**Background**

A university robotics laboratory studies how diving birds use the same wings in water and in air. It needs a bird-sized flapping-wing robot that swims, leaves the water and flies. Its researchers will run it in a launch tank and on a lake.

**Goals**

- One pair of wings drives it in both water and air, from single slow strokes to 11 beats a second.
- It swims at 0.7 m/s or more and cruises in air at no more than 7 m/s, so that a camera can follow.
- It flies for a quarter of an hour on one charge, at a cruising power of 18.5 W.
- It rises by itself when its drive stops under water.
- Radio fades under water, so a run must carry on and end without commands.
- A damaged wing can be changed at the lakeside with hand tools, without opening the drive.

**Constraints**

- Mass: 250 g ready to run.
- Size: at most 950 mm across the wings, to suit the launch tank, and 420 mm long.
- Load: allow 1.65 N m at each wing root in steady swimming, and more for the short burst that leaves the water.
- Environment: fresh water and sea water, to 1 m deep for 30 minutes.
- Supply: 11.1 V lithium packs, charged on the laboratory's chargers through XT30 connectors.
- Volume: ten robots a year. The maker is a small prototype workshop. That number pays for no moulds or dies, and one technician assembles every robot.
- This is a premium research instrument. Performance and repair come before price, but wasteful work is unwelcome.

---

**What water and air ask of one wing**

Air sets the wing's area and water sets its strength. Two wings of about 0.071 m² each give 0.142 m². At 7 m/s the air's dynamic pressure is 30 Pa, so 269 g (2.64 N) needs a lift coefficient of 2.64 / (30 x 0.142) = 0.62. A wing at three-quarter scale would need 1.10, too near the stall for a cloth wing. A larger one would soon pass the tank's 950 mm. Laid flat, mine measures about 850 mm across.

Folding the wings under water would cut their load, but it needs joints and another actuator. I let the wing bend instead. The leading spar is a carbon rod tapering from 3 to 2 mm. Behind it lies 0.06 mm water-repellent ripstop on two battens and a curved diagonal, all 0.8 or 1.2 mm carbon. In water the outer wing yields and sheds load. At 1.65 N m the spar's root sees at most 32 x 1,650 / (π x 3³) = 620 MPa, against about 1,500 MPa for such rod.

**Flooded frame, one wing motor**

A sealed hull would need moving seals at both shoulders and the tail, and one leak would fill it. I choose an open frame that floods, with each electrical unit sealed by itself. Bearings run wet, and no shaft of the wing drive needs a seal.

A servo at each shoulder would allow independent strokes. But 60 degrees of stroke at 11 Hz peaks at 0.52 x 2π x 11 = 36 rad/s, and a 14 g servo gives 10.5 rad/s and 0.46 N m. One brushless motor with a crank gives the speed, keeps the wings in step and limits the stroke without stops.

The throw is 6.5 mm and the rocker arm 13 mm: 2 x asin(6.5/13) = 60 degrees. Arms reaching outward would put the rods at a steep lean, and the crank pin's sideways motion would drive the wings out of step. Mine reach inward to the centreline, so both 27.5 mm rods stand nearly upright.

Each rod carries 1.65 / 0.013 = 127 N. Two rods at 6.5 mm ask 1.65 N m of the crank, about 1.7 with the rods' lean. The motor gives 3.67 mN m per ampere above 0.5 A idle. Through 34.9:1 at 85% that is 0.92 N m at 9 A and 1.9 N m at 18 A, so the peak is covered. If the load follows the wing's speed, the heating average is 0.61 x 1.7 = 1.04 N m, 13% above the rating. That rating already counts on water round the motor, so long swims at full load need a temperature test.

One gear stage would need a 419-tooth wheel. Two stages, 12:68 and 12:74 at module 0.4, fit the nose. At the motor's peak the last mesh carries 1.9 / 0.0148 = 128 N, so its wheel is anodised 7075 aluminium, 7 mm wide, on a hardened stainless pinion. The lightly loaded first wheel is acetal. At 11 Hz the motor turns at 23,100 rpm, below its unloaded 28,900.

**Nose cage and spine**

Two 7075 plates, 28 mm apart, hold the gears. They are laser-cut, then their bearing seats are milled, which needs no tooling. The rod forces close between the crank bearing and the shoulder pins inside the front plate. Those hollow, hardened 6 mm pins also serve as the cage's upper spacers. The crankshaft is one piece of hardened stainless and slides in from the front. Rockers are milled and rods laser-cut, both in 6061. Polymer bushes run on the pins with water as their lubricant.

The spine is a bought carbon tube, 6 mm square with a 5 mm bore. A round tube would need every mount aligned by jig; the square one sets their angle. The saddle, cradle, rear anchor, tail bracket and tail horn have awkward shapes and light loads, so they are printed in PA12, with fits reamed where they matter.

**Pitching the tail**

The tail is 0.25 mm polyester film on carbon strips, 0.0196 m² in area. At 0.8 m/s and full throw, water pushes on it with about 7 N, 64 mm behind the hinge: 0.45 N m. The servo's 12 mm arm and the 16 mm horn give 0.46 x 16/12 = 0.61 N m when level, and about 0.9 at 40 degrees. The servo's continuous rating gives only about 0.4 there, so full throw at top swimming speed is for short use, and the controller must time it. The same 7 N, some 270 mm behind the saddle, bends the spine with at most 1.9 N m: 73 MPa.

**Buoyancy and balance**

A milled closed-cell foam float of about 143 cm³ lies along the back. The battery sits in its tunnel with five foam trim blocks, another 23 cm³. Foam placed high and the motor and gears placed low keep the robot upright in water. Moving one block from behind the battery to ahead of it shifts the centre of gravity about 45 x 10 / 269 = 1.7 mm aft. The battery starts fully forward, so this trim works only aft.

**Keeping water off live contacts**

The pack is 11.1 V and 520 mAh, or 5.8 Wh. Its XT30 plug is the isolator and comes out for charging. A bare XT30 would leak current through lake or sea water, so a printed resin shroud on the socket takes a cap on the plug, sealed by an O-ring. The 1.5 mm cord in a 1.15 mm gland is squeezed by 23%. Solder joints are potted. The three signal plugs are all different, so they cannot be swapped, and are potted once mated.

The battery's leads and the longer signal leads run through guides along the spine, and no lead enters a wing or crosses a joint. The controller stores beat rate and tail angle before a run. It stops the motor on a timer, a stall or low voltage.

**Building and repairing it**

Assembly starts at the front plate: bearings, shoulder pins, saddle, crankshaft and its wheel, layshaft, then the rear plate with its motor. Rockers and rods go on in front and are clipped; the technician turns the drive by hand to check the stroke. The spine, cradle, rear anchor, tail and pushrod follow. The wings, built flat on a template, plug in next. Battery and float come last, held by three screws. To change a wing, one clamp screw is loosened and one clipped pin drawn.

**Check against the brief**

- Wings in both media, slow strokes to 11 beats a second: the gearing and motor speed allow it; to be tested under load.
- Swimming at 0.7 m/s, and flight at 7 m/s or less: to be tested.
- Leaving the water: missed. By my estimate the burst asks about 3.3 N m of the crank, and the motor peaks at 1.9.
- Quarter of an hour: 80% of 5.8 Wh at 18.5 W gives 15 minutes, with no reserve. The cruising power itself is to be tested; if the extra mass takes it above 18.5 W, the pack must grow.
- Rising when stopped: I estimate 6 to 8 g of lift; to be tested in a flooded trim, after which the float is pared. It must still rise from 1 m, where pressure shrinks the foam; if not, the foam must be stiffer.
- Running without commands: provided for by the stored settings and stops; to be tested.
- Wing change: met, with one screw and one clipped pin.
- 250 g: missed. My estimate is 269 g. Cloth of 0.25 mm would add about 15 g, so the wings are of 0.06 mm ripstop; how long it lasts in water is to be tested. Would the buyer accept 269 g plus a heavier motor?
- Size: met, at about 850 mm across and 373 mm long.
- 1.65 N m per wing: met for peak torque and for the spar's static strength, 620 of 1,500 MPa, but missed on the motor's continuous rating, 0.92 N m against 1.04. A temperature test must set how long a swim at full load may last; gear life is to be tested too, and the spar's fatigue at the ferrule's edge isn't shown. The motor must be rated for 1.04 / (0.00367 x 34.9 x 0.85) + 0.5 = 10.1 A at the same rpm per volt, and the float must carry its extra weight. It must be longer, not wider, because the spine passes 1 mm above it, and the driver must move aft to make room.
- Fresh and sea water, 1 m for 30 minutes: to be tested on every robot. The shroud and cap must be gauged, because print error changes the O-ring's squeeze. Corrosion is open: hardened 420 stainless pits in salt water, so the shafts, pins and bearings need a soak test, and a more resistant steel if they fail it.
- Supply: met for voltage and connector. Charging through the XT30: to be tested, because the pack has no balance lead. An overcharged cell can burn, so the pack's own circuit balances the cells and stops charging when any one is full.
- Ten a year without moulds or dies: met.
- Price: not costed.

The burst that leaves the water is the hardest case. I estimate up to 3.2 N m at a wing root, which puts about 1,200 MPa in the spar. It also asks about 3.3 N m of the crank, more than the motor's 1.9 N m peak, and the last mesh takes 3.3 / 0.0148 = 223 N. At the burst's 48 W and a mean of 3.3 / 2 = 1.65 N m the crank turns at 29 rad/s at most, where the 12 g rotor stores no more than 0.5 x 0.012 x (0.013 x 29 x 34.9)² = 1.0 J, but each stroke's load above 1.9 N m adds up to about 1.3 J. So motor and driver must be rated for peaks of 3.3 / (0.00367 x 34.9 x 0.85) + 0.5 = 31 A. Bursts must be short, tried in the tank first and followed by a look at the wings. Before that, fatigue sums for the spar and the last wheel's teeth must show whether the spar has to be thicker or the wheel wider.

Pitch stability in air is also open. The estimated margin runs from 2 mm unstable to 24 mm stable, and a glide test must settle it. If it is unstable, the tail must grow or the nose take ballast, as the battery can't move forward. The pushrod passes under the left wing's root with an estimated 0.6 mm at full tail throw, so I check that by hand on each robot; play and bending under load have still to be added up. The battery plug has no latch: friction holds it against the air trapped behind its ring, and a plug that creeps out is replaced. Creep under water could bare live contacts, so the cap needs a retainer, which isn't drawn yet.

The stronger motor and driver, and the float to carry them, aren't in the model that follows yet. Next come:

1. motor sizing for swim and burst, the fatigue sums and the battery cap's retainer;
2. tank trials of the ripstop wings, and the buyer's answer on mass.

Both hold up release.

design.py (build123d, millimetres) builds the pieces and their assembly, and ends with product, the parts list, where each made piece names the folder of its shop programs. Its other words: bodies: what moves as one, the first standing still; joins: how the copies of a body hold; joints: a tree, each at 0 in the pose drawn; loops: pins that close a linkage; couples: gears, screws, belts and cables; cables: drawn only; order: each copy with the way it comes from, and how far; show: about six seconds of the product at work; yearly: how many are made in a year; spec: the ratings, loads, sizes and flows of such a product; drives: what moves each axis; balances: it walks, flies, swims or balances. Part 1 of 3:

FILE: design.py
"""Flapping-wing robot that swims, leaves the water and flies.

Body axes: X forward, Y left, Z up, from the point between the two spar roots.
A brushless motor turns a crank through two spur stages; two rods rock the wings; a servo pitches the tail.
"""
import math
from functools import cache

from build123d import *


CLIMB = 48
CRANK_ANGLE = -3
TAIL_UP = 30

# Wing pattern, flat: (forward, outboard) from the spar's root on the shoulder axis
CLOTH = 0.06  # ripstop
CHORD = 210
SPAR_D, SPAR_TIP_D = 3, 2  # under water 1.1 to 1.65 N m at the root takes 60 to 90 % off the tip's travel
ROD_D, THIN_ROD_D = 1.2, 0.8  # outer batten; inner batten and diagonal, which bend tighter
SPAR_ROOT, LUFF_START, SPAR_TIP = 7.5, 36, (-34, 388)
FERRULE = (4, 3.05, 28)  # glass fibre: eases the spar out of the clamp, and keeps carbon off aluminium
TIP_SHORT = 4
LEECH = [(-93, 412), (-147, 385), (-198, 303), (-202, 265)]  # middle and end of two arcs
CLEW, ROOT_GAP, ROOT_HOLLOW, NOTCH = 20, 20, 4, 16
OUTER_BATTEN = [(-3.5, 50), (-145, 380)]
INNER_BATTEN = [(-4, 40), (-80, 139), (-140, 220), (-197, 261)]
DIAGONAL = [(-205, 24), (-191.5, 80), (-174.6, 135), (-145, 200), (-123, 260), (-78, 307), (-26, 319)]
LEAD_PATCH = [(-15, 260), (-64, 330), (-24, 321)]
ROOT_PATCH = [(-208, 22), (-183, 130), (-173, 136), (-167, 125), (-192, 18), (-200, 19)]
BATTEN_PATCH = (26, 15)
BATTEN_PATCH_AT = [(-146, 384, -50), (-201, 262, -4)]  # middle of the base, and the way it points
# Clear tape is folded round the spar on to both faces of the cloth, and pockets every other rod
TAPE_T, LUFF_LAP, POCKET_W, POCKET_FROM, POCKET_SHUT = 0.1, 9, 8, 30, 6
# The wing is laid up flat, and air load bows it in two bands: where each starts on the spar line, its slant, radius and angle
BOW = [(113, 46, 130, 26), (398, 64, 90, 56)]

# Gearing, 34.9 : 1
MODULE, PRESSURE, SHIFT, BACKLASH = 0.4, 20, 0.4, 0.04
PINION_TEETH, LAY_TEETH, OUTPUT_TEETH = 12, 68, 74
MOTOR_AT, CRANK_AT = (0, -17), (0, -27.5)
MOTOR_PINION_X, MOTOR_PINION_W = -36, 5.8
LAY_WHEEL_X, LAY_WHEEL_W, LAY_HUB = -30.5, 5, [(8, 1.5)]
LAY_PINION_W, LAY_D, LAY_BORE, LAY_SEAT_D = 8.5, 3.8, 4, 4.08
OUTPUT_X, OUTPUT_W, OUTPUT_HUB = -29.5, 7, (12, 5)
OUTPUT_RECESS = (9, 6, 4.5)  # a ring in its back: middle radius, width, depth
LIGHTENING = (6, 5.1)  # count and diameter; one of these holes takes the index magnet
CROSS_PIN_X, CROSS_PIN_D, SLIP_FIT = -20, 2, 0.02
MAGNET, INDEX_HOLE, INDEX_ANGLE, INDEX_GAP, HALL_SIZE = (5, 2), 90, 104, 1.2, (4.5, 3.5, 1.8)  # the switch trips at mid-stroke

# Sealed ball bearings: bore, outside, width, flange diameter, flange thickness
F683, F684, F688 = (3, 7, 3, 8.1, 0.8), (4, 9, 4, 10.3, 1), (8, 16, 5, 18, 1.1)
SEAT_TIGHT = 0.01  # N7
END_FLOAT = 0.1  # no pair of bearings is pinched endwise
# Polymer plain bushes, which water lubricates, in the same order
SHOULDER_BUSH, ROD_BUSH, BUSH_PRESS = (6, 7, 4.5, 11, 0.5), (5, 6, 3), 0.02

# Linkage, 60 degrees of stroke about 5 degrees of dihedral
SHOULDER_Y, ROCKER_ARM, THROW, ROD_CENTRES, DIHEDRAL = 12.5, 13, 6.5, 27.5, 5
PIN_PRESS, NYLON_PRESS, PIN_RUN = 0.02, 0.05, 0.04
ROD_EYE, ROD_SHANK, ROD_T, ROD_GAP = 9, 3.5, 2.5, 0.1
CRANK_NECK_D, CRANK_COLLAR, CRANK_WEB, CRANK_FILLET = 5.4, (9.6, 0.4), (11, 8), 0.5
CRANK_BORE, CRANK_PIN_END, WRIST_BORE = (5.5, 22), 1, 3
ROCKER_W, ROCKER_HUB, ROCKER_ARM_T, ARM_EYE = 14.9, 11, 4.2, 9
SOCKET_W, SOCKET_END, SOCKET_DEPTH, SOCKET_D = 7, 27, 20, 4.05
CLAMP_AT, CLAMP_EAR, ROCKER_R = (23.5, -4.4), [(15, -3.5), (20.5, -7.2), (27, -7.2)], 2.5
SLIT, SLIT_SAW, SLIT_AT = 0.8, 20, (17, -10)

# Nose cage; what is pressed into aluminium goes in wet with jointing compound
FRONT_PLATE_T, REAR_PLATE_T = 2.5, 3
FRONT_PLATE_X, BAY = -10.5, 28
KEEL_AT, KEEL_BOSS_D, SHOULDER_BOSS_D, CRANK_BOSS_D, LAY_BOSS_D, WINDOW_R = (0, -46), 8, 10, 20, 12, 1.2
FRONT_WINDOWS = [[(-12, -5.5), (-8.5, -18.5), (2, -17), (7.5, -4)], [(12, -5.5), (6.5, -19), (17.5, -12)], [(-3, -38), (7, -37.5), (4, -42), (-1.5, -41.5)]]
REAR_WINDOWS = [[(-13.5, -4.5), (-10, -17), (-4.5, -6.5)], [(4.5, -6.5), (9.5, -16), (17, -12), (15, -4.5)],
                [(-5, -35.5), (5, -35.5), (9.5, -26), (14.5, -27.5), (4, -42), (-2, -41.5)]]
SPACER_D, SPACER_THREAD = 5, 7
SHOULDER_BORE, SHOULDER_SPIGOT_D, SHOULDER_COLLAR, SHOULDER_END = 4.2, 4.5, (7.5, 1), 1.2  # the pins are the cage's upper spacers too
EDGE, LEAD_IN = 0.3, 0.2

# Spine and what it carries. The square tube clocks every mount, and each mount butts on the one ahead
SPINE_W, SPINE_BORE, SLEEVE_W, GLUE, DRAIN_D = 6, 5, 8.6, 0.2, 4
SPINE_STOP, SPINE_WINDOW = 1.5, 6.8  # it bottoms in the saddle, and clears the rear plate
CLAMP_Z, CLAMP_Y, CLAMP_BOSS_D, CLAMP_SLIP = 5.5, (-4.3, 5.3), 5.4, 0.1  # screws across the saddle's slit
SADDLE_SCREWS, SADDLE_RIB_T, SADDLE_EYE_D, FINGER_T = (-31, -18), 4, 8.8, 2.5
GUARD_R, GUARD_T, GUARD_ARC, GUARD_LIP, GUARD_BRACE = 14.5, 2, (0, 110), 3.5, 50  # keeps the wing's root edge off the lay wheel
MOTOR_D, MOTOR_L, MOTOR_PCD, MOTOR_PILOT, MOTOR_SHAFT, MOTOR_KNURL = 26, 20, 12, (7, 1.5), 2, 2.04  # 2106 outrunner, four M2 on a 12 circle
BOARD_T, BOARD_HOLE, PILOT, POST_D, POST_L = 1, 2.5, 1.7, 5, 7
CONTROLLER_AT, CONTROLLER_SIZE = (-147, -6.5), (70, 20)  # it hangs under the spine, parts downward
CONTROLLER_HOLES = [(21, -6.5), (-16.5, -6.5)]
SIGNAL_SOCKETS, SIGNAL_EDGE, BATTERY_SOCKET = {"servo": -2.5, "driver": 21.5, "index": 29.5}, 9.3, (-35, 0)
SUPPLY_PADS = [(32.3, -6.8), (27.5, -6.8)]
XT30, GH3, SH4, SH3 = (10.2, 10, 5), (7, 4.1, 4.3), (6, 4.2, 2.9), (5, 4.2, 2.9)  # socket housings, XT30 and JST: width, depth, height
HOUSINGS = {"servo": GH3, "driver": SH4, "index": SH3}  # each lead has a plug of its own kind, so that no two can be swapped
SEAL_T, RIBBON_SLOT = 1, (3, 1)
DRIVER_Z, DRIVER_SIZE, WALL_X, WALL_T, TIE_W, TIE_T = -13.5, (25, 14, 5), -69.5, 2, 2.5, 0.8
CRADLE_SLEEVES = [(-83, -66), (-131, -104), (-167, -160)]
GUIDES_X, GUIDE_T, GUIDE_W, GUIDE_EYE, GUIDE_SLOT = (-56, -79, -103, -140, -174), 2, 24, (6.5, 6.2), 1.6  # hold the leads along the spine
SERVO_AT, SERVO_SIZE, SERVO_OFFSET, SERVO_HOLES, SERVO_TAB = (-88, -11), (23, 21, 12), 5.5, 28, 2  # micro servo
SERVO_TOP = 4.8

# The battery's plug comes out for charging: an O-ring on its cap seals it in an oval shroud on the socket
XT30_PITCH, XT30_PINS, XT30_PAD, BATTERY_LEAD_D = 5, 13.1, 3.5, 2  # XT30PW: the pins go through the board 13.1 behind the mouth
SHROUD_BORE, SHROUD_T, SHROUD_L, SHROUD_LAP, SHROUD_MOUTH = (13, 8), 1, 11, 2, (0.4, 1)  # the mouth's lead-in: a side, and long
CAP_L, CAP_LAP, CAP_LAND, CAP_PLAY, CAP_EARS, CAP_WELL = 7, 1.5, 1, 0.15, (17, 1.5), (8.4, 3.4)
O_RING_CORD, GLAND_DEPTH, GLAND_W = 1.5, 1.15, 2  # O-ring 8.5 x 1.5; the depth is from the shroud's bore

# The battery lies on a rail over the drive, in a tunnel of the float. Each trim block moved from
# behind it to ahead of it takes the centre of gravity 1.7 mm aft
BATTERY_SIZE, BATTERY_R, RAIL_Z, TUNNEL_X = (46, 24, 20), 3, 6.2, -12
SHELF_T = 1  # keeps the pouch off the rear plate's edge
TRIM_L, TRIM_BLOCKS, TRIM_AHEAD = 10, 5, 0

# Closed-cell foam along the back makes the robot displace its own mass of water
FLOAT_Z, FLOAT_SKIRT, FLOAT_X, FLOAT_R = 14, 6, (11, -36, -132), (22, 30.5, 8)  # nose, fullest place, tail
FLOAT_POSTS = [(-35.2, 18), (-35.2, -18), (-124, 0)]
FLOAT_FLOOR, FLOAT_WELL_D, FLOAT_POST_D, FLOAT_PINCH = 4, 7, 6.4, 0.3
WASHER, INSERT = (6, 2.7, 0.5), (3, 2, 4)

# Rear wing roots and tail
CLIP_PIN_D, CLIP_PIN_END, PRINT_FIT = 2, 0.8, 0.2
SWIVEL_L, SWIVEL_W, SWIVEL_D, SWIVEL_REACH, SWIVEL_SOCKET_D, CHEEK = 11, 8, 5.2, 16, 3.5, 2.5
SWIVEL_ROCK = 30  # degrees forward, as the loaded cloth draws the diagonal in
TAIL_HINGE, TAIL_TRAVEL = (-244, 6.5), 40
TAIL_OUTLINE = [(2, 21), (-64, 125), (-118, 60)]
TAIL_T, TAIL_Z = 0.25, 3.2
TAIL_STRIP_X, TAIL_STRIP, EDGE_STRIP_X, EDGE_STRIP = -64, (6, 230, 1), -109, (3, 120, 1)  # across, under the plate
SWEPT_STRIP_FROM, SWEPT_STRIP_ANGLE, SWEPT_STRIP = (-7, 5), 116, (118, 3, 1)  # behind the leading edges
TAIL_RIB_X, TAIL_RIB = -58, (105, 6, 1)  # from the horn's tongue, under both cross strips
LUG_W, LUG_D, BRACKET_L = 12, 5.6, 12
FORK_W, TONGUE, TAIL_PIN_D = 22, (-4, -29, 3), 2.5
HORN, HORN_T, HORN_EYE, SERVO_ARM, SERVO_ARM_T, NEUTRAL = 16, 3, 6, 12, 2, -95  # both stand square to the pushrod when the tail is level
BALL_D, BALL_AT, BALL_L, LINK_EYE, LINK_SHANK = 4.8, 2.9, 4.8, (7.4, 3), (4.2, 13)  # M2 ball link
PUSHROD_D, PUSHROD_BORE, STUD_L, STUD_IN, STUD_FREE = 3, 2.05, 16, 7, 1  # the links screw on studs, which sets the tail's neutral
CLIP_15, CLIP_32 = (1.5, 4, 0.4), (3.2, 7, 0.6)  # DIN 6799: groove, outside, thickness
CIRCLIP = (5.7, 7.8, 0.7)  # DIN 471, likewise

BELOW, ABOVE = (Align.CENTER, Align.CENTER, Align.MAX), (Align.CENTER, Align.CENTER, Align.MIN)


def meet(a, reach_a, b, reach_b):
    """Where two links from a and b meet, on the left of the way from a to b."""
    a, b = Vector(a), Vector(b)
    gap = (b - a).length
    turn = math.acos((reach_a**2 + gap**2 - reach_b**2) / (2 * reach_a * gap))
    return tuple(a + (b - a).normalized().rotate(Axis.Z, math.degrees(turn)) * reach_a)[:2]


def bearing_of(a, b):
    return math.degrees(math.atan2(b[1] - a[1], b[0] - a[0]))


def polar(origin, radius, angle):
    return origin[0] + radius * math.cos(math.radians(angle)), origin[1] + radius * math.sin(math.radians(angle))


def tip_diameter(count, shift):
    return MODULE * (count + 2 + 2 * shift)


LAY_AT = meet(MOTOR_AT, MODULE * (PINION_TEETH + LAY_TEETH) / 2, CRANK_AT, MODULE * (PINION_TEETH + OUTPUT_TEETH) / 2)
SHOULDERS = [(SHOULDER_Y, 0), (-SHOULDER_Y, 0)]
MOTOR_HOLES = [polar(MOTOR_AT, MOTOR_PCD / 2, 45 + 90 * k) for k in range(4)]
BAY_X = FRONT_PLATE_X - BAY
REAR_PLATE_X = BAY_X - REAR_PLATE_T
NOSE_BAY = FRONT_PLATE_X + FRONT_PLATE_T  # the rockers swing between this and its mirror image
SHOULDER_D, PIN_D, BUSH_L = SHOULDER_BUSH[0], ROD_BUSH[0], ROD_BUSH[2]
SHOULDER_PIN_X = REAR_PLATE_X + 2 * END_FLOAT
CRANK_REAR = REAR_PLATE_X + 0.5
MAIN_X = FRONT_PLATE_X - F688[4]  # the main bearing's back; it alone locates the crankshaft
WEB_X = (MAIN_X + F688[2] + CRANK_COLLAR[1], -BUSH_L - 2 * ROD_GAP)
CRANK_CLIP_X = BUSH_L + 2 * ROD_GAP
CRANK_FRONT = CRANK_CLIP_X + CLIP_32[2] + CRANK_PIN_END
OUTPUT_HUBS = [OUTPUT_HUB, (CRANK_COLLAR[0], MAIN_X - END_FLOAT - OUTPUT_X - OUTPUT_W - OUTPUT_HUB[1])]
LAY_REAR = BAY_X + F683[4] - F683[2] + END_FLOAT
INDEX_AT, INDEX_X = polar(CRANK_AT, OUTPUT_RECESS[0], INDEX_ANGLE), OUTPUT_X + OUTPUT_W + INDEX_GAP
FORK_GAP = SWIVEL_L / 2 + PRINT_FIT
ANCHOR_GRIP = 2 * (FORK_GAP + CHEEK) + PRINT_FIT
HORN_AT = polar((0, 0), HORN, NEUTRAL)
PUSHROD_CENTRES = math.dist(polar(SERVO_AT, SERVO_ARM, NEUTRAL), polar(TAIL_HINGE, HORN, NEUTRAL))
PUSHROD_FROM = LINK_SHANK[1] + STUD_FREE
SPINE_L = FRONT_PLATE_X - SPINE_STOP - TAIL_HINGE[0]
TUNNEL_L = BATTERY_SIZE[0] + TRIM_BLOCKS * TRIM_L
TUNNEL_DEPTH = RAIL_Z + BATTERY_SIZE[2] - FLOAT_Z - FLOAT_PINCH
XT30_PLUG_L = 0.7 * XT30[1]

# Turned pieces, as (diameter, length) from the rear end
CRANKSHAFT = [(F684[0], BAY_X + F684[4] + 0.5 - CRANK_REAR), (CRANK_NECK_D, OUTPUT_X - BAY_X - F684[4] - 0.5), (F688[0] - SLIP_FIT, MAIN_X - OUTPUT_X), (F688[0], F688[2]), CRANK_COLLAR]
LAYSHAFT = [(F683[0], F683[2]), (LAY_SEAT_D, LAY_WHEEL_X - LAY_REAR - F683[2]), (tip_diameter(PINION_TEETH, SHIFT), LAY_PINION_W), (LAY_D, FRONT_PLATE_X - F683[4] - LAY_WHEEL_X - LAY_PINION_W), (F683[0], F683[2])]
SHOULDER_PIN = [(SHOULDER_SPIGOT_D - SLIP_FIT, BAY_X - SHOULDER_PIN_X), (SHOULDER_D, BAY - SHOULDER_COLLAR[1]), SHOULDER_COLLAR, (SHOULDER_D + PIN_PRESS, FRONT_PLATE_T),
                (SHOULDER_D - PIN_RUN, CIRCLIP[2] + SHOULDER_END - 2 * NOSE_BAY)]
SHOULDER_PIN_L = sum(length for _, length in SHOULDER_PIN)
WRIST_PIN = [(PIN_D + PIN_PRESS, ROCKER_ARM_T), (PIN_D - PIN_RUN, ROCKER_W / 2 - ROD_GAP - ROCKER_ARM_T)]


# ---------------------------------------------------------------- wings

def band(start, slant):
    """A bowed band's own axes on the pattern: X along its first edge, Y across it."""
    return Pos(0, start) * Rot(0, 0, slant)


def across(point, start, slant):
    return (band(start, slant).inverse() * Pos(point[0], point[1])).position.Y


def carried(point, lift=0, bands=BOW):
    """Where the bowed wing carries the cloth round a point of the layer that lies lift above the membrane."""
    place = Pos(0, 0, lift)
    for start, slant, radius, angle in bands:
        radius -= lift
        arc = min(max(across(point, start, slant), 0), radius * math.radians(angle))
        place *= band(start, slant) * Pos(0, 0, radius) * Rot(math.degrees(arc / radius), 0, 0) * Pos(0, -arc, -radius) * band(start, slant).inverse()
    return place


def on_wing(point, lift=0):
    return carried(point) * Pos(point[0], point[1], lift)


def bowed_cloth(pattern, lift):
    """A flat pattern as it lies on the bowed wing: flat panels, and strips wrapped round the bands."""
    rest, panels, strips = pattern, [], []
    for number, (start, slant, radius, angle) in enumerate(BOW):
        width = (radius - lift) * math.radians(angle)
        before, inside, after = (rest & band(start, slant) * Pos(0, (y0 + y1) / 2) * Rectangle(2000, y1 - y0) or Sketch()
                                 for y0, y1 in ((-999, 0), (-1, width + 1), (width, 999)))
        panels += before.faces()
        strips += [(number, face) for face in inside.faces()]
        rest = after
        if not rest.faces():
            break
    panels = [carried(tuple(face.center()), lift) * face for face in panels + rest.faces()]
    with BuildPart() as cloth:
        gores = [extrude(face, CLOTH / 2, both=True, mode=Mode.PRIVATE) for face in panels]
        for number, face in strips:
            start, slant, radius, angle = BOW[number]
            entry = Plane(carried(tuple(face.center()), lift, BOW[:number]) * band(start, slant))
            axis = Axis(entry.origin + entry.z_dir * (radius - lift), entry.x_dir)
            middle = Plane(axis.position, entry.x_dir, entry.z_dir.rotate(Axis((0, 0, 0), entry.x_dir), angle / 2))
            seen = lambda p: tuple(middle.to_local_coords((carried(tuple(p), lift) * Pos(p)).position))[:2]
            with BuildPart(mode=Mode.PRIVATE) as shadow:
                with BuildSketch(middle):
                    with BuildLine():
                        for edge in face.edges():
                            Spline([seen(edge @ (k / 24)) for k in range(25)])
                    make_face()
                extrude(amount=-2 * radius)
            roll = Face.revolve(Edge.make_line(entry.origin - entry.x_dir * 999, entry.origin + entry.x_dir * 999), angle, axis)
            gores += [thicken(piece, CLOTH / 2, both=True, mode=Mode.PRIVATE) for piece in roll.intersect(shadow.part).faces()]
        add(gores[0].fuse(*gores[1:], tol=0.005))
    return cloth.part


def patch_pattern(corners):
    with BuildSketch() as pattern:
        with BuildLine():
            Polyline(corners, close=True)
        make_face()
    return pattern.sketch


LUFF = Edge.make_tangent_arc((0, LUFF_START), (0, 1), SPAR_TIP)
OUTER_LINE = Edge.make_line(*OUTER_BATTEN)
INNER_LINE, DIAGONAL_LINE = (Edge.make_spline([Vector(p) for p in points]) for points in (INNER_BATTEN, DIAGONAL))
BATTENS = [(OUTER_LINE, ROD_D), (INNER_LINE, THIN_ROD_D)]
BATTEN_CORNERS = [(0, -BATTEN_PATCH[0] / 2), (BATTEN_PATCH[1], 0), (0, BATTEN_PATCH[0] / 2)]
PATCHES = [patch_pattern(LEAD_PATCH), patch_pattern(ROOT_PATCH), *(Pos(x, y) * Rot(0, 0, turn) * patch_pattern(BATTEN_CORNERS) for x, y, turn in BATTEN_PATCH_AT)]
UNDER = -CLOTH / 2  # the rods lie under the membrane
SPAR_LIFT = UNDER - SPAR_D / 2
STATIONS, TAPE_RAMP, ROD_RAMP = 60, 10, 50  # the lengths in which tape and rods climb over what they cross


def pile(point, rods=(), ramp=TAPE_RAMP):
    """How far the patches, and these taped rods, stand off the membrane at a point of the pattern."""
    def eased(shape):
        k = min(max((shape.distance_to(point) - POCKET_W / 2) / ramp, 0), 1)
        return 1 - k * k * (3 - 2 * k)
    return CLOTH * max(map(eased, PATCHES)) + max([(d + TAPE_T) * eased(line) for line, d in rods], default=0)


def spar_d(share):
    return SPAR_D + (SPAR_TIP_D - SPAR_D) * share


def rod_stations(line, d, crossed=(), short=0):
    """Centres and diameters of a rod that follows a line of the pattern, to short of its end."""
    points = [line @ (k / STATIONS * (1 - short / line.length)) for k in range(STATIONS + 1)]
    return [(on_wing(tuple(p), UNDER - pile(p, crossed, ROD_RAMP) - d / 2).position, d) for p in points]


# The diagonal's inner end runs straight on to the shoulder axis; that sets the wing's incidence and its rear pivot.
DIAGONAL_STATIONS = rod_stations(DIAGONAL_LINE, THIN_ROD_D, BATTENS)
DIAGONAL_ROOT = DIAGONAL_STATIONS[0][0]
DIAGONAL_WAY = (DIAGONAL_STATIONS[1][0] - DIAGONAL_ROOT).normalized()
PIVOT = DIAGONAL_ROOT - DIAGONAL_WAY * (DIAGONAL_ROOT.Y / DIAGONAL_WAY.Y)
INCIDENCE = math.degrees(math.atan2(PIVOT.Z - SPAR_LIFT, -PIVOT.X))
RIGGING = Rot(0, -INCIDENCE, 0) * Pos(0, 0, -SPAR_LIFT)
ANCHOR_X = (RIGGING * Pos(PIVOT)).position.X
SWIVEL_WAY = (Rot(0, -INCIDENCE, 0) * Pos(DIAGONAL_WAY)).position


def membrane_pattern():
    corner = tuple(LUFF @ (1 - TIP_SHORT / LUFF.length))[:2]
    clew = polar((-CHORD, 0), CLEW, 20)
    with BuildSketch() as pattern:
        with BuildLine():
            TangentArc((0, LUFF_START), corner, tangent=(0, 1))
            ThreePointArc(corner, *LEECH[:2])
            ThreePointArc(*LEECH[1:])
            Line(LEECH[-1], (-CHORD, CLEW))
            RadiusArc((-CHORD, CLEW), clew, CLEW)
            SagittaArc(clew, (-NOTCH, ROOT_GAP), ROOT_HOLLOW)
            RadiusArc((-NOTCH, ROOT_GAP), (0, LUFF_START), NOTCH)
        make_face()
    return pattern.sketch


@cache
def make_left_membrane():
    return bowed_cloth(membrane_pattern(), 0)


@cache
def make_left_lead_patch():
    return bowed_cloth(patch_pattern(LEAD_PATCH), -CLOTH)


@cache
def make_left_root_patch():
    return bowed_cloth(patch_pattern(ROOT_PATCH), -CLOTH)


def make_batten_patch():
    with BuildPart() as patch:
        extrude(patch_pattern(BATTEN_CORNERS), CLOTH / 2, both=True)
    return patch.part


def carbon_rod(stations, start=None):
    """Straight pultruded rod, drawn as the air load bends it; it runs straight from start to the first station."""
    points, diameters = zip(*stations)
    ways = [points[0] - start if start else points[1] - points[0], *(b - a for a, b in zip(points, points[2:])), points[-1] - points[-2]]
    with BuildPart() as rod:
        for point, diameter, way in zip(points, diameters, ways):
            with BuildSketch(Plane(point, way.cross(Vector(0, 0, 1)), way)):
                Circle(diameter / 2)
        loft()
        if start:
            with BuildSketch(Plane(start, ways[0].cross(Vector(0, 0, 1)), ways[0])):
                Circle(diameters[0] / 2)
            extrude(amount=ways[0].length)
    return rod.part


@cache
def make_left_spar():
    shares = [k / STATIONS for k in range(STATIONS + 1)]
    return carbon_rod([(on_wing(tuple(LUFF @ t), UNDER - spar_d(t) / 2).position, spar_d(t)) for t in shares], Vector(0, SPAR_ROOT, SPAR_LIFT))


@cache
def make_left_diagonal():
    return carbon_rod(DIAGONAL_STATIONS, PIVOT + DIAGONAL_WAY * (SWIVEL_D / 2 + 1))


@cache
def make_left_outer_batten():
    return carbon_rod(rod_stations(OUTER_LINE, ROD_D, short=POCKET_SHUT))


@cache
def make_left_inner_batten():
    return carbon_rod(rod_stations(INNER_LINE, THIN_ROD_D, short=POCKET_SHUT))


def tape(line, start, short, section):
    """Tape along a line of the pattern. section gives one of its faces as runs of (sideways, upward) points, the sticky one or the back."""
    with BuildPart() as strip:
        for k in range(STATIONS + 1):
            t = (start + (line.length - start - short) * k / STATIONS) / line.length
            here, along = line @ t, line % t
            aside = lambda u: here + along.rotate(Axis.Z, 90) * u
            plane = Plane(on_wing(tuple(here)) * Rot(0, 0, bearing_of((0, 0), tuple(along))) * Plane.YZ.location)
            seen = lambda u, w: tuple(plane.to_local_coords(on_wing(tuple(aside(u)), w).position))[:2]
            sticky, back = ([[seen(*p) for p in run] for run in section(t, aside, off)] for off in (0, TAPE_T))
            runs = sticky + [run[::-1] for run in back[::-1]]
            with BuildSketch(plane):
                with BuildLine():
                    for run, following in zip(runs, runs[1:] + runs[:1]):
                        Spline(run)
                        Line(run[-1], following[0])
                make_face()
        loft()
    return strip.part


@cache
def make_left_luff_tape():
    """Over the cloth, round the spar, and back under the cloth and the ends of the other rods."""
    def section(t, aside, off):
        radius, rods = spar_d(t) / 2, [*BATTENS, (DIAGONAL_LINE, THIN_ROD_D)]
        return [[(u - off * (u == 0), pile(aside(u)) - UNDER + off) for u in (LUFF_LAP, LUFF_LAP / 2, 0)],
                [polar((0, UNDER - radius), radius + off, angle) for angle in range(105, 301, 15)],
                [(LUFF_LAP * k, UNDER - pile(aside(LUFF_LAP * k), rods) - off) for k in (0.6, 0.8, 1)]]
    return tape(LUFF, TIP_SHORT / 2, TIP_SHORT + 1, section)


def pocket_tape(line, d, start, short, crossed=()):
    """Stuck to the cloth on both sides of a rod; where it runs to the line's end, it is pressed shut beyond the rod's tip."""
    def section(t, aside, off):
        radius = TAPE_T / 2 if math.isclose(t, 1) else d / 2
        flange = lambda shares: [(POCKET_W / 2 * k, UNDER - pile(aside(POCKET_W / 2 * k), crossed) - off) for k in shares]
        centre = (0, UNDER - pile(aside(0), crossed, ROD_RAMP) - radius)
        return [flange((-1, -0.7, -0.4)), [polar(centre, radius + off, angle) for angle in range(210, 331, 20)], flange((0.4, 0.7, 1))]
    return tape(line, start, short, section)


@cache
def make_left_outer_tape():
    return pocket_tape(OUTER_LINE, ROD_D, POCKET_FROM, 0)


@cache
def make_left_inner_tape():
    return pocket_tape(INNER_LINE, THIN_ROD_D, POCKET_FROM, 0)


@cache
def make_left_diagonal_tape():
    return pocket_tape(DIAGONAL_LINE, THIN_ROD_D, TAPE_RAMP, TAPE_RAMP, BATTENS)


def make_ferrule():
    return ring(*FERRULE, LEAD_IN)


def make_right_membrane():
    return mirror(make_left_membrane(), Plane.XZ)


def make_right_lead_patch():
    return mirror(make_left_lead_patch(), Plane.XZ)


def make_right_root_patch():
    return mirror(make_left_root_patch(), Plane.XZ)


def make_right_spar():
    return mirror(make_left_spar(), Plane.XZ)


def make_right_diagonal():
    return mirror(make_left_diagonal(), Plane.XZ)


def make_right_outer_batten():
    return mirror(make_left_outer_batten(), Plane.XZ)


def make_right_inner_batten():
    return mirror(make_left_inner_batten(), Plane.XZ)


def make_right_luff_tape():
    return mirror(make_left_luff_tape(), Plane.XZ)


def make_right_outer_tape():
    return mirror(make_left_outer_tape(), Plane.XZ)


def make_right_inner_tape():
    return mirror(make_left_inner_tape(), Plane.XZ)


def make_right_diagonal_tape():
    return mirror(make_left_diagonal_tape(), Plane.XZ)


SWIVEL_SOCKET = Plane((0, 0, 0), z_dir=(SWIVEL_WAY.X, math.hypot(SWIVEL_WAY.Y, SWIVEL_WAY.Z), 0))
SWIVEL_DEPTH = SWIVEL_REACH - SWIVEL_D / 2 - 0.8


def make_root_swivel():
    """Its bore is waisted and its ends are crowned: it turns on its pin and also rocks on it, so the diagonal leaves the socket unbent."""
    bore, lean = CLIP_PIN_D + PRINT_FIT, math.radians(SWIVEL_ROCK / 2)
    waist = Plane.YZ.rotated((0, 0, SWIVEL_ROCK / 2))
    with BuildPart() as swivel:
        with BuildSketch(waist):
            SlotOverall(SWIVEL_W, SWIVEL_D)
        extrude(amount=SWIVEL_L, both=True)
        Cylinder(SWIVEL_L / 2, SWIVEL_L, mode=Mode.INTERSECT)
        with BuildSketch(SWIVEL_SOCKET):
            Circle(SWIVEL_SOCKET_D / 2)
        extrude(amount=SWIVEL_REACH)
        with Locations(SWIVEL_SOCKET.offset(SWIVEL_REACH)):
            Cylinder((THIN_ROD_D + GLUE) / 2, SWIVEL_DEPTH, align=BELOW, mode=Mode.SUBTRACT)
        for along in (-SWIVEL_L / 2, 0, SWIVEL_L / 2):
            with BuildSketch(waist.offset(along)):
                SlotOverall(bore / math.cos(lean) + 2 * abs(along) * math.tan(lean), bore)
        loft(ruled=True, mode=Mode.SUBTRACT)
    return swivel.part


# ---------------------------------------------------------------- nose cage

def lever(a, diameter_a, b, diameter_b):
    """Two circles and the tangents between them."""
    way, lean = bearing_of(a, b), math.degrees(math.acos((diameter_a - diameter_b) / 2 / math.dist(a, b)))
    with BuildSketch() as outline:
        for centre, diameter in ((a, diameter_a), (b, diameter_b)):
            with Locations(centre):
                Circle(diameter / 2)
        Polygon(polar(a, diameter_a / 2, way - lean), polar(b, diameter_b / 2, way - lean), polar(b, diameter_b / 2, way + lean), polar(a, diameter_a / 2, way + lean), align=None)
    return outline.sketch


CAGE_BOSSES = [*((at, SHOULDER_BOSS_D) for at in SHOULDERS), (CRANK_AT, CRANK_BOSS_D), (KEEL_AT, KEEL_BOSS_D), (LAY_AT, LAY_BOSS_D)]
# The shoulder pins keep the plates' seats in line, and the motor's pilot sets the first mesh
FRONT_SEATS = [*((at, SHOULDER_D) for at in SHOULDERS), (LAY_AT, F683[1] - SEAT_TIGHT), (CRANK_AT, F688[1] - SEAT_TIGHT)]
REAR_SEATS = [(LAY_AT, F683[1] - SEAT_TIGHT), (CRANK_AT, F684[1] - SEAT_TIGHT)]
REAR_PILOTS = [*((at, SHOULDER_SPIGOT_D) for at in SHOULDERS), (MOTOR_AT, MOTOR_PILOT[0])]
FRONT_HOLES = [((0, 0), DRAIN_D), (KEEL_AT, 3.2)]
REAR_HOLES = [(KEEL_AT, 3.2)] + [(at, 2.2) for at in MOTOR_HOLES]


def cage_outline(windows):
    """A frame round the bosses, with windows that leave a truss."""
    with BuildSketch() as plate:
        for a, b in zip(CAGE_BOSSES, CAGE_BOSSES[1:] + CAGE_BOSSES[:1]):
            add(lever(*a, *b))
        Polygon(*[centre for centre, _ in CAGE_BOSSES], align=None)
        for corners in windows:
            window = Polygon(*corners, align=None, mode=Mode.PRIVATE).face()
            add(window.fillet_2d(WINDOW_R, window.vertices()), mode=Mode.SUBTRACT)
    return plate.sketch


def rear_plate_outline():
    with BuildSketch() as plate:
        add(cage_outline(REAR_WINDOWS))
        RectangleRounded(SPINE_WINDOW, SPINE_WINDOW, 0.5, mode=Mode.SUBTRACT)
    return plate.sketch


def cage_plate(outline, thickness, holes, seats, inner_face):
    with BuildPart() as plate:
        extrude(outline, thickness, dir=(0, 0, 1))
        for centre, diameter in holes + seats:
            with Locations(centre):
                Hole(diameter / 2)
        mouths = [Vector(*centre, inner_face) for centre, _ in seats]
        chamfer([e for e in plate.edges().filter_by(GeomType.CIRCLE) if e.is_closed and e.arc_center in mouths], EDGE)
    return plate.part


def make_front_plate():
    return cage_plate(cage_outline(FRONT_WINDOWS), FRONT_PLATE_T, FRONT_HOLES, FRONT_SEATS, 0)


def make_rear_plate():
    return cage_plate(rear_plate_outline(), REAR_PLATE_T, REAR_HOLES + REAR_PILOTS, REAR_SEATS, REAR_PLATE_T)


def dog_bone(centres, eye, shank, radius):
    """Two eyes on the X axis, the first at the origin, and a slimmer shank between them."""
    with BuildSketch() as outline:
        Rectangle(centres, shank, align=(Align.MIN, Align.CENTER))
        with Locations((0, 0), (centres, 0)):
            Circle(eye / 2)
        fillet([v for v in outline.vertices() if abs(v.Y) > 1], radius)
    return outline.sketch


def turned(steps, edge=LEAD_IN):
    """A stepped shaft up from z = 0, with a lead-in at both ends."""
    with BuildPart() as shaft:
        height = 0
        for diameter, length in steps:
            with Locations((0, 0, height)):
                Cylinder(diameter / 2, length, align=ABOVE)
            height += length
        ends = shaft.edges().filter_by(GeomType.CIRCLE).group_by(Axis.Z)
        chamfer(ends[0] + ends[-1], edge)
    return shaft.part


def ring(outside, bore, length, edge=0.0):
    with BuildPart() as part:
        with BuildSketch():
            Circle(outside / 2)
            Circle(bore / 2, mode=Mode.SUBTRACT)
        extrude(amount=length)
        if edge:
            chamfer(part.edges().filter_by(GeomType.CIRCLE).group_by(SortBy.RADIUS)[-1], edge)
    return part.part


def make_keel_spacer():  # tapped from both ends
    with BuildPart() as spacer:
        add(turned([(SPACER_D, BAY)]))
        with Locations(Pos(0, 0, BAY), Rot(180, 0, 0)):
            Cylinder(1.5, SPACER_THREAD, align=BELOW, mode=Mode.SUBTRACT)  # M3
            Cylinder(1.25, SPACER_THREAD + 2, align=BELOW, mode=Mode.SUBTRACT)
    return spacer.part


def grooved(pin, diameter, clip, heights):
    """Grooves for clips, each from its height upward."""
    with BuildPart() as part:
        add(pin)
        with Locations(*[(0, 0, z) for z in heights]):
            add(ring(diameter + 1, clip[0], clip[2] + 0.05), mode=Mode.SUBTRACT)
    return part.part


def make_shoulder_pin():  # hollow, hardened and ground; pressed into the front plate up to its collar
    with BuildPart() as pin:
        add(grooved(turned(SHOULDER_PIN), SHOULDER_D, CIRCLIP, [-NOSE_BAY - SHOULDER_PIN_X]))
        with Locations((0, 0, SHOULDER_PIN_L)):
            Cylinder(SHOULDER_BORE / 2, SHOULDER_PIN_L - SPACER_THREAD, align=BELOW, mode=Mode.SUBTRACT)
        Cylinder(1.5, SPACER_THREAD, align=ABOVE, mode=Mode.SUBTRACT)  # M3
    return pin.part


# ---------------------------------------------------------------- gearing

def teeth(count, shift):
    """Involute spur teeth, one of them on +X."""
    pitch, pressure = MODULE * count / 2, math.radians(PRESSURE)
    base, root, tip = pitch * math.cos(pressure), pitch - MODULE * (1.25 - shift), tip_diameter(count, shift) / 2
    involute = lambda a: math.tan(a) - a
    half = lambda r: math.degrees((math.pi / 2 + 2 * shift * math.tan(pressure) - BACKLASH / MODULE) / count + involute(pressure) - involute(math.acos(base / max(r, base))))
    radii = [root + (tip - root) * k / 4 for k in range(5)]
    at = lambda r, side, turn=0: polar((0, 0), r, turn + side * half(r))
    with BuildLine() as tooth:
        Spline([at(r, -1) for r in radii])
        RadiusArc(at(tip, -1), at(tip, 1), -tip)
        Spline([at(r, 1) for r in radii])
        RadiusArc(at(root, 1), at(root, -1, 360 / count), -root)
    with BuildSketch() as gear:
        add(Face(Wire([edge.rotate(Axis.Z, 360 * k / count) for k in range(count) for edge in tooth.edges()])))
    return gear.sketch


def make_motor_pinion():
    with BuildPart() as pinion:
        extrude(teeth(PINION_TEETH, SHIFT), MOTOR_PINION_W, dir=(0, 0, 1))
        Hole(MOTOR_SHAFT / 2)
    return pinion.part


def make_layshaft():  # the wheel's seat is knurled
    with BuildPart() as shaft:
        add(turned([(LAY_D, length) if diameter > LAY_SEAT_D else (diameter, length) for diameter, length in LAYSHAFT]))
        with Locations((0, 0, LAY_WHEEL_X - LAY_REAR)):
            add(extrude(teeth(PINION_TEETH, SHIFT), LAY_PINION_W, dir=(0, 0, 1), mode=Mode.PRIVATE))
    return shaft.part


def wheel(count, width, hubs, bore):
    with BuildPart() as gear:
        extrude(teeth(count, -SHIFT), width, dir=(0, 0, 1))
        top = width
        for diameter, length in hubs:
            top += length
            Cylinder(diameter / 2, top, align=ABOVE)
        with Locations((0, 0, top)):
            CounterSinkHole(bore / 2, bore / 2 + EDGE, counter_sink_angle=90)
    return gear.part


def make_lay_wheel():
    return wheel(LAY_TEETH, LAY_WHEEL_W, LAY_HUB, LAY_BORE)


def make_output_wheel():  # tumbled after hobbing, which breaks the edges of its teeth
    (count, diameter), (radius, width, depth) = LIGHTENING, OUTPUT_RECESS
    with BuildPart() as gear:
        add(wheel(OUTPUT_TEETH, OUTPUT_W, OUTPUT_HUBS, F688[0]))
        add(ring(2 * radius + width, 2 * radius - width, depth), mode=Mode.SUBTRACT)
        with PolarLocations(radius, count, INDEX_HOLE):
            Hole(diameter / 2)
        with Locations(Pos(0, 0, CROSS_PIN_X - OUTPUT_X) * Rot(90, 0, 0)):
            Cylinder(CROSS_PIN_D / 2, OUTPUT_HUB[0] + 1, mode=Mode.SUBTRACT)
    return gear.part


def crank_web_outline():
    return lever((0, 0), CRANK_WEB[0], (THROW, 0), CRANK_WEB[1])


def make_crankshaft():
    """Shaft, web and pin in one piece, with z = 0 between the two rods; it slides in from the front."""
    with BuildPart() as shaft:
        height = CRANK_REAR
        for diameter, length in CRANKSHAFT:
            with Locations((0, 0, height)):
                Cylinder(diameter / 2, length, align=ABOVE)
            height += length
        extrude(Pos(0, 0, WEB_X[0]) * crank_web_outline(), WEB_X[1] - WEB_X[0], dir=(0, 0, 1))
        with Locations((THROW, 0, WEB_X[1])):
            Cylinder((PIN_D - PIN_RUN) / 2, CRANK_FRONT - WEB_X[1], align=ABOVE)
        rims = lambda z, diameter: [e for e in shaft.edges().filter_by(GeomType.CIRCLE) if math.isclose(e.arc_center.Z, z) and math.isclose(e.radius, diameter / 2)]
        fillet(rims(WEB_X[1], PIN_D - PIN_RUN), CRANK_FILLET)
        fillet(rims(MAIN_X + F688[2], F688[0]), LEAD_IN)
        chamfer(rims(CRANK_REAR, F684[0]) + rims(OUTPUT_X, F688[0] - SLIP_FIT) + rims(CRANK_FRONT, PIN_D - PIN_RUN), EDGE)
        with Locations((THROW, 0, CRANK_CLIP_X)):
            add(ring(PIN_D + 1, CLIP_32[0], CLIP_32[2] + 0.05), mode=Mode.SUBTRACT)
        with Locations((0, 0, WEB_X[1])):
            Cylinder(CRANK_BORE[0] / 2, CRANK_BORE[1], align=BELOW, mode=Mode.SUBTRACT)
        with Locations((0, 0, WEB_X[1] - CRANK_BORE[1])):
            Cone(0, CRANK_BORE[0] / 2, 0.3 * CRANK_BORE[0], align=BELOW, mode=Mode.SUBTRACT)  # the drill's point
        with Locations(Pos(0, 0, CROSS_PIN_X) * Rot(90, 0, 0)):
            Cylinder(CROSS_PIN_D / 2, 2 * F688[0], mode=Mode.SUBTRACT)
    return shaft.part


# ---------------------------------------------------------------- linkage

def make_wrist_pin():  # each small end is caught between its rocker's arm and the other small end
    with BuildPart() as pin:
        add(turned(WRIST_PIN))
        Hole(WRIST_BORE / 2)
    return pin.part


def connecting_rod_outline():
    return dog_bone(ROD_CENTRES, ROD_EYE, ROD_SHANK, 5)


def make_connecting_rod():
    with BuildPart() as rod:
        extrude(connecting_rod_outline(), ROD_T, dir=(0, 0, 1))
        with Locations((0, 0, ROD_T), (ROD_CENTRES, 0, ROD_T)):
            CounterSinkHole(ROD_BUSH[1] / 2, ROD_BUSH[1] / 2 + EDGE, counter_sink_angle=90)
    return rod.part


WRIST_AT = polar((0, 0), ROCKER_ARM, 180 - DIHEDRAL)


def rocker_socket_outline():
    with BuildSketch() as outline:
        Circle(ROCKER_HUB / 2)
        Polygon((0, -SOCKET_W / 2), *CLAMP_EAR, (SOCKET_END, SOCKET_W / 2), (0, SOCKET_W / 2), align=None)
        fillet([v for v in outline.vertices() if v.X > 0 and (v.X < SOCKET_END - 1 or v.Y < 0)], ROCKER_R)
    return outline.sketch


def make_rocker():
    """Spar socket along +X, with a slit clamp; the arm reaches inward along -X."""
    with BuildPart() as rocker:
        extrude(rocker_socket_outline(), SOCKET_W / 2, both=True)
        Cylinder(ROCKER_HUB / 2, ROCKER_W)
        extrude(Pos(0, 0, ROCKER_W / 2) * lever((0, 0), ROCKER_HUB, WRIST_AT, ARM_EYE), ROCKER_ARM_T, dir=(0, 0, -1))
        with Locations((0, 0, ROCKER_W / 2), Pos(0, 0, -ROCKER_W / 2) * Rot(180, 0, 0)):
            CounterSinkHole(SHOULDER_BUSH[1] / 2, SHOULDER_BUSH[1] / 2 + EDGE, counter_sink_angle=90)
        with Locations((*WRIST_AT, ROCKER_W / 2)):
            CounterSinkHole(PIN_D / 2, PIN_D / 2 + EDGE, counter_sink_angle=90)
        with Locations(Pos(SOCKET_END, 0) * Rot(0, 90, 0)):
            CounterSinkHole(SOCKET_D / 2, SOCKET_D / 2 + EDGE, SOCKET_DEPTH, 90)
        with Locations(CLAMP_AT):
            Hole(1)  # M2
            Cylinder(1.1, SOCKET_W, align=ABOVE, mode=Mode.SUBTRACT)
        with BuildSketch():
            SlotCenterPoint((SOCKET_END, SLIT_AT[1]), SLIT_AT, SLIT_SAW)
        extrude(amount=SLIT / 2, both=True, mode=Mode.SUBTRACT)
    return rocker.part


# ---------------------------------------------------------------- printed mounts on the spine

def block(xs, ys, zs):
    return Solid.make_box(xs[1] - xs[0], ys[1] - ys[0], zs[1] - zs[0], Plane((xs[0], ys[0], zs[0])))


def sleeve(x0, x1, width=SLEEVE_W):
    return block((x0, x1), (-width / 2, width / 2), (-width / 2, width / 2))


def rail(x0, x1, top=RAIL_Z):
    return block((x0, x1), (-SLEEVE_W / 2, SLEEVE_W / 2), (SPINE_W / 2, top))


def sleeve_mouth(x, clearance, facing=1):
    """The lead-in of a sleeve whose face at x looks forward (1) or aft (-1)."""
    with BuildPart(mode=Mode.PRIVATE) as mouth:
        for depth in (0, EDGE):
            with BuildSketch(Plane.YZ.offset(x - facing * depth)):
                width = SPINE_W + clearance + 2 * (EDGE - depth)
                Rectangle(width, width)
        loft()
    return mouth.part


def float_post(at):
    with BuildPart() as post:
        with Locations((*at, FLOAT_Z)):
            Cylinder(FLOAT_POST_D / 2, FLOAT_Z - SPINE_W / 2, align=BELOW)
            Cylinder(INSERT[0] / 2, INSERT[2] + 1.5, align=BELOW, mode=Mode.SUBTRACT)
    return post.part


def guard_outline(inside):
    """A sector of a ring about the layshaft."""
    with BuildSketch() as sector:
        with Locations(LAY_AT):
            Circle(GUARD_R + GUARD_T)
            Circle(inside, mode=Mode.SUBTRACT)
        Polygon(LAY_AT, *(polar(LAY_AT, 3 * GUARD_R, angle) for angle in (GUARD_ARC[0], sum(GUARD_ARC) / 2, GUARD_ARC[1])), align=None, mode=Mode.INTERSECT)
    return sector.sketch


SADDLE_X = (BAY_X + END_FLOAT, FRONT_PLATE_X)

SADDLE_RIBS = [SADDLE_X[0], FRONT_PLATE_X - SHOULDER_COLLAR[1] - END_FLOAT - SADDLE_RIB_T]
CLAMP_HEADS = [Pos(x, CLAMP_Y[0], -CLAMP_Z) * Rot(90, 0, 0) for x in SADDLE_SCREWS]


def make_saddle():
    """Four reamed eyes grip the shoulder pins and a slit sleeve clamps the spine. It also carries the battery, the float, the gear's guard and the index switch."""
    guard_x, finger_x = LAY_WHEEL_X + 2 * EDGE, INDEX_X + HALL_SIZE[2]
    with BuildPart() as saddle:
        add([sleeve(*SADDLE_X), rail(*SADDLE_X), *(float_post(at) for at in FLOAT_POSTS[:2])])
        add(block((REAR_PLATE_X - SHELF_T, SADDLE_X[0] + SADDLE_RIB_T), (-SHOULDER_Y, SHOULDER_Y), (RAIL_Z - SHELF_T, RAIL_Z)))
        for x in SADDLE_RIBS:
            with BuildSketch(Plane.YZ.offset(x)):
                with Locations((0, RAIL_Z)):
                    RectangleRounded(2 * SHOULDER_Y, SADDLE_RIB_T, 1, align=(Align.CENTER, Align.MAX))
                with Locations(*SHOULDERS):
                    Circle(SADDLE_EYE_D / 2)
            extrude(amount=SADDLE_RIB_T)
        with BuildSketch(Plane.YZ.offset(SADDLE_X[0])):
            for at, (_, y) in zip(SHOULDERS, FLOAT_POSTS):
                add(lever(at, SADDLE_EYE_D - 1, (y, SPINE_W / 2), FLOAT_POST_D - 1))
            with Locations(SHOULDERS[0]):
                Rectangle(SHOULDER_D, SADDLE_EYE_D, align=(Align.CENTER, Align.MAX))
            add(lever(SHOULDERS[0], SHOULDER_D + 1, polar(LAY_AT, GUARD_R, GUARD_BRACE), 2 * GUARD_T - LEAD_IN))
            with Locations(LAY_AT):
                Circle(GUARD_R, mode=Mode.SUBTRACT)
        extrude(amount=SADDLE_RIB_T)
        extrude(Plane.YZ.offset(SADDLE_X[0]) * guard_outline(GUARD_R), guard_x - SADDLE_X[0], dir=(1, 0, 0))
        extrude(Plane.YZ.offset(guard_x) * guard_outline(GUARD_R - GUARD_LIP), GUARD_T, dir=(1, 0, 0))
        add(block((SADDLE_SCREWS[0] - CLAMP_BOSS_D / 2, SADDLE_SCREWS[1] + CLAMP_BOSS_D / 2), (-SLEEVE_W / 2, SLEEVE_W / 2), (-CLAMP_Z, 0)))
        add(block((finger_x, finger_x + FINGER_T), (CLAMP_Y[0], -SLIT / 2), (INDEX_AT[1] - HALL_SIZE[1] / 2, -CLAMP_Z)))
        with Locations(*CLAMP_HEADS):
            Cylinder(CLAMP_BOSS_D / 2, CLAMP_Y[1] - CLAMP_Y[0], align=BELOW)
            Cylinder(BOARD_HOLE / 2, -CLAMP_Y[0], align=BELOW, mode=Mode.SUBTRACT)
            Cylinder(PILOT / 2, CLAMP_Y[1] - CLAMP_Y[0], align=BELOW, mode=Mode.SUBTRACT)
        add([sleeve(BAY_X, FRONT_PLATE_X - SPINE_STOP, SPINE_W + CLAMP_SLIP), sleeve_mouth(SADDLE_X[0], CLAMP_SLIP, -1)], mode=Mode.SUBTRACT)
        add(block(SADDLE_X, (-SLIT / 2, SLIT / 2), (-2 * CLAMP_Z, 0)), mode=Mode.SUBTRACT)
        with BuildSketch(Plane.YZ):
            Circle(DRAIN_D / 2)
            with Locations(*SHOULDERS):
                Circle((SHOULDER_D - NYLON_PRESS) / 2)
        extrude(amount=BAY_X, mode=Mode.SUBTRACT)
        chamfer([e for e in saddle.edges().filter_by(GeomType.CIRCLE) if e.is_closed and math.isclose(e.radius, (SHOULDER_D - NYLON_PRESS) / 2)
                 and e.arc_center.X > SADDLE_RIBS[1] + 1], LEAD_IN)
    return saddle.part


SERVO_MIDDLE = SERVO_AT[0] - SERVO_OFFSET
SERVO_SCREWS = [(SERVO_MIDDLE + side * SERVO_HOLES / 2, SERVO_TAB / 2, SERVO_AT[1]) for side in (1, -1)]
CONTROLLER_SCREWS = [(CONTROLLER_AT[0] + x, -y, CONTROLLER_AT[1]) for x, y in CONTROLLER_HOLES]


def make_cradle():
    """Reaches from the rear plate to the anchor: the battery's rail on top; driver, servo and controller underneath."""
    width, height, _ = DRIVER_SIZE
    rear, eye_y = ANCHOR_X + FORK_GAP + CHEEK, (SLEEVE_W + GUIDE_EYE[0]) / 2
    board_posts = [Pos(at) * Rot(180, 0, 0) for at in CONTROLLER_SCREWS]
    with BuildPart() as cradle:
        add([rail(rear, REAR_PLATE_X, SLEEVE_W / 2), rail(TUNNEL_X - TUNNEL_L, REAR_PLATE_X - SHELF_T - PRINT_FIT), *(sleeve(*span) for span in CRADLE_SLEEVES), float_post(FLOAT_POSTS[2])])
        add(block((rear, CRADLE_SLEEVES[1][0]), (-SLEEVE_W / 2, SLEEVE_W / 2), (0, SLEEVE_W / 2)))  # a channel astride the spine
        for x in GUIDES_X:
            with BuildSketch(Plane.YZ.offset(x)):
                with Locations((0, RAIL_Z)):
                    RectangleRounded(GUIDE_W, RAIL_Z + SPINE_W / 2, 2, align=(Align.CENTER, Align.MAX))
                with Locations(*[(side * eye_y, (RAIL_Z - SPINE_W / 2) / 2) for side in (1, -1)]):
                    RectangleRounded(*GUIDE_EYE, 1, mode=Mode.SUBTRACT)
                    Rectangle(GUIDE_SLOT, GUIDE_EYE[1], align=(Align.CENTER, Align.MIN), mode=Mode.SUBTRACT)
            extrude(amount=GUIDE_T / 2, both=True)
        with BuildSketch(Plane.YZ.offset(WALL_X)):
            with Locations((0, DRIVER_Z)):
                RectangleRounded(width, height, 2)
                RectangleRounded(width - 8, height - 7, 2, mode=Mode.SUBTRACT)  # lets water cool the driver
            Rectangle(SLEEVE_W, -DRIVER_Z - height / 2, align=(Align.CENTER, Align.MAX))
        extrude(amount=-WALL_T)
        for x, y, z in CONTROLLER_SCREWS:
            add(block((x - 1.5, x + 1.5), (-y, y), (z, -SPINE_W / 2)))
        with Locations(*board_posts):
            Cylinder(POST_D / 2, POST_L, align=BELOW)
        for side, (x, _, z) in zip((1, -1), SERVO_SCREWS):
            add(block(sorted((x - side * 2.3, x + side * 3)), (-8, -SERVO_TAB / 2), (z - 4, -SPINE_W / 2)))
        add([sleeve(rear, REAR_PLATE_X, SPINE_W + GLUE), *(sleeve_mouth(front, GLUE) for _, front in CRADLE_SLEEVES)], mode=Mode.SUBTRACT)
        with Locations(*board_posts, *[Pos(at) * Rot(-90, 0, 0) for at in SERVO_SCREWS]):
            Cylinder(PILOT / 2, 10, align=BELOW, mode=Mode.SUBTRACT)
    return cradle.part


def make_rear_anchor():
    half = FORK_GAP + CHEEK
    with BuildPart() as anchor:
        add(sleeve(-half, half))
        for side in (1, -1):
            for at in SHOULDERS:
                extrude(Plane.YZ.offset(side * FORK_GAP) * lever((0, 0), SLEEVE_W - 0.4, at, SWIVEL_D + 0.4), CHEEK, dir=(side, 0, 0))
        add([sleeve(-half, half, SPINE_W + GLUE), sleeve_mouth(half, GLUE)], mode=Mode.SUBTRACT)
        with BuildSketch(Plane.YZ):
            with Locations(*SHOULDERS):
                Circle((CLIP_PIN_D + PRINT_FIT) / 2)
        extrude(amount=half, both=True, mode=Mode.SUBTRACT)
        chamfer([e for e in anchor.edges().filter_by(GeomType.CIRCLE) if e.is_closed], EDGE)
    return anchor.part


def make_tail_bracket():
    with BuildPart() as bracket:
        add(sleeve(-LUG_D / 2, BRACKET_L))
        with BuildSketch(Plane.XZ):
            Polygon((-LUG_D / 2, 0), (2 * LUG_D, 0), (LUG_D / 2, TAIL_HINGE[1]), (-LUG_D / 2, TAIL_HINGE[1]), align=None)
        extrude(amount=SLEEVE_W / 2, both=True)
        with Locations(Pos(0, 0, TAIL_HINGE[1]) * Rot(90, 0, 0)):
            Cylinder(LUG_D / 2, LUG_W)
            Cylinder((TAIL_PIN_D + PIN_RUN) / 2, LUG_W, mode=Mode.SUBTRACT)  # reamed for the dowel
        add([sleeve(0, BRACKET_L, SPINE_W + GLUE), sleeve_mouth(BRACKET_L, GLUE)], mode=Mode.SUBTRACT)
        with Locations(Plane.YZ):
            Cylinder(DRAIN_D / 2, LUG_D, mode=Mode.SUBTRACT)  # the spine floods and drains here
    return bracket.part


SWEPT_STRIPS = [Pos(SWEPT_STRIP_FROM[0], side * SWEPT_STRIP_FROM[1], TAIL_Z) * Rot(0, 0, side * SWEPT_STRIP_ANGLE) * Pos(SWEPT_STRIP[0] / 2, 0) for side in (1, -1)]


def make_tail_horn():
    """Fork pressed on the hinge dowel, tongue under the tail plate with seats for its strips, and the horn on the left ear."""
    front, rear, thick = TONGUE
    with BuildPart() as horn:
        with BuildSketch(Plane.XY.offset(TAIL_Z)):
            Polygon((front, FORK_W / 2), (rear, FORK_W / 2), (rear, -FORK_W / 2), (front, -FORK_W / 2), align=None)
            fillet([v for v in vertices() if v.X < front], 3)
        extrude(amount=-thick)
        for side in (1, -1):
            with BuildSketch(Plane.XZ.offset(side * (LUG_W / 2 + PRINT_FIT))):
                Circle(TAIL_Z)
                Polygon((0, TAIL_Z), (front - 2, TAIL_Z), (front - 2, TAIL_Z - thick), (-2, -2), align=None)
            extrude(amount=side * ((FORK_W - LUG_W) / 2 - PRINT_FIT))
        with BuildSketch(Plane.XZ.offset(-FORK_W / 2)):
            add(lever((0, 0), 2 * TAIL_Z, HORN_AT, HORN_EYE))
            Polygon((0, TAIL_Z - thick), (-HORN, TAIL_Z - thick), HORN_AT, align=None)
        extrude(amount=HORN_T)
        with BuildSketch(Plane.XZ):
            Circle((TAIL_PIN_D - NYLON_PRESS) / 2)
            with Locations(HORN_AT):
                Circle(1)  # a close fit on the ball's M2 screw
        extrude(amount=FORK_W, both=True, mode=Mode.SUBTRACT)
        with Locations((TAIL_RIB_X, 0, TAIL_Z - TAIL_STRIP[2] - TAIL_RIB[2] / 2)):
            Box(TAIL_RIB[0] + GLUE, TAIL_RIB[1] + GLUE, TAIL_RIB[2] + GLUE, mode=Mode.SUBTRACT)
        with Locations(*SWEPT_STRIPS):
            Box(SWEPT_STRIP[0] + GLUE, SWEPT_STRIP[1] + GLUE, SWEPT_STRIP[2], align=BELOW, mode=Mode.SUBTRACT)
    return horn.part


def make_tail_plate():  # black polyester film, bonded on the carbon strips
    with BuildPart() as plate:
        with BuildSketch() as outline:
            Polygon(*TAIL_OUTLINE, *[(x, -y) for x, y in reversed(TAIL_OUTLINE)], align=None)
            fillet(outline.vertices(), 2)
        extrude(amount=TAIL_T)
    return plate.part


CLIP_PIN_OVER = CLIP_15[2] + 0.05 + CLIP_PIN_END


def clip_pin(grip):
    """A pin about its middle, with a groove for an E-clip at each end, grip apart."""
    return grooved(Pos(0, 0, -grip / 2 - CLIP_PIN_OVER) * turned([(CLIP_PIN_D, grip + 2 * CLIP_PIN_OVER)]), CLIP_PIN_D, CLIP_15, [-grip / 2 - CLIP_15[2] - 0.05, grip / 2])


def make_anchor_pin():
    return clip_pin(ANCHOR_GRIP)


def make_trim_block():
    with BuildPart() as foam:
        with BuildSketch():
            RectangleRounded(TRIM_L, BATTERY_SIZE[1], BATTERY_R)
        extrude(amount=BATTERY_SIZE[2])
    return foam.part


def tunnel_outline():
    with BuildSketch() as tunnel:
        with Locations((TUNNEL_X - TUNNEL_L / 2, 0)):
            RectangleRounded(TUNNEL_L, BATTERY_SIZE[1], BATTERY_R)
    return tunnel.sketch


def float_outline():
    """Half of the float, seen from above: a nose of two arcs, and one long arc to the tail."""
    (nose, fullest, tail), (nose_r, full_r, tail_r) = FLOAT_X, FLOAT_R
    length = nose - fullest
    shoulder_r = (length**2 + full_r**2 - 2 * length * nose_r) / (2 * (full_r - nose_r))
    blend = polar((nose - nose_r, 0), nose_r, bearing_of((fullest, full_r - shoulder_r), (nose - nose_r, 0)))
    with BuildSketch() as half:
        with BuildLine():
            TangentArc((nose, 0), blend, tangent=(0, 1))
            TangentArc((fullest, full_r), blend, tangent=(1, 0))
            TangentArc((fullest, full_r), (tail, tail_r), tangent=(-1, 0))
            Polyline((tail, tail_r), (tail, 0), (nose, 0))
        make_face()
    return half.sketch


def float_plan():
    with BuildSketch() as plan:
        add(float_outline())
        mirror(about=Plane.XZ)
    return plan.sketch
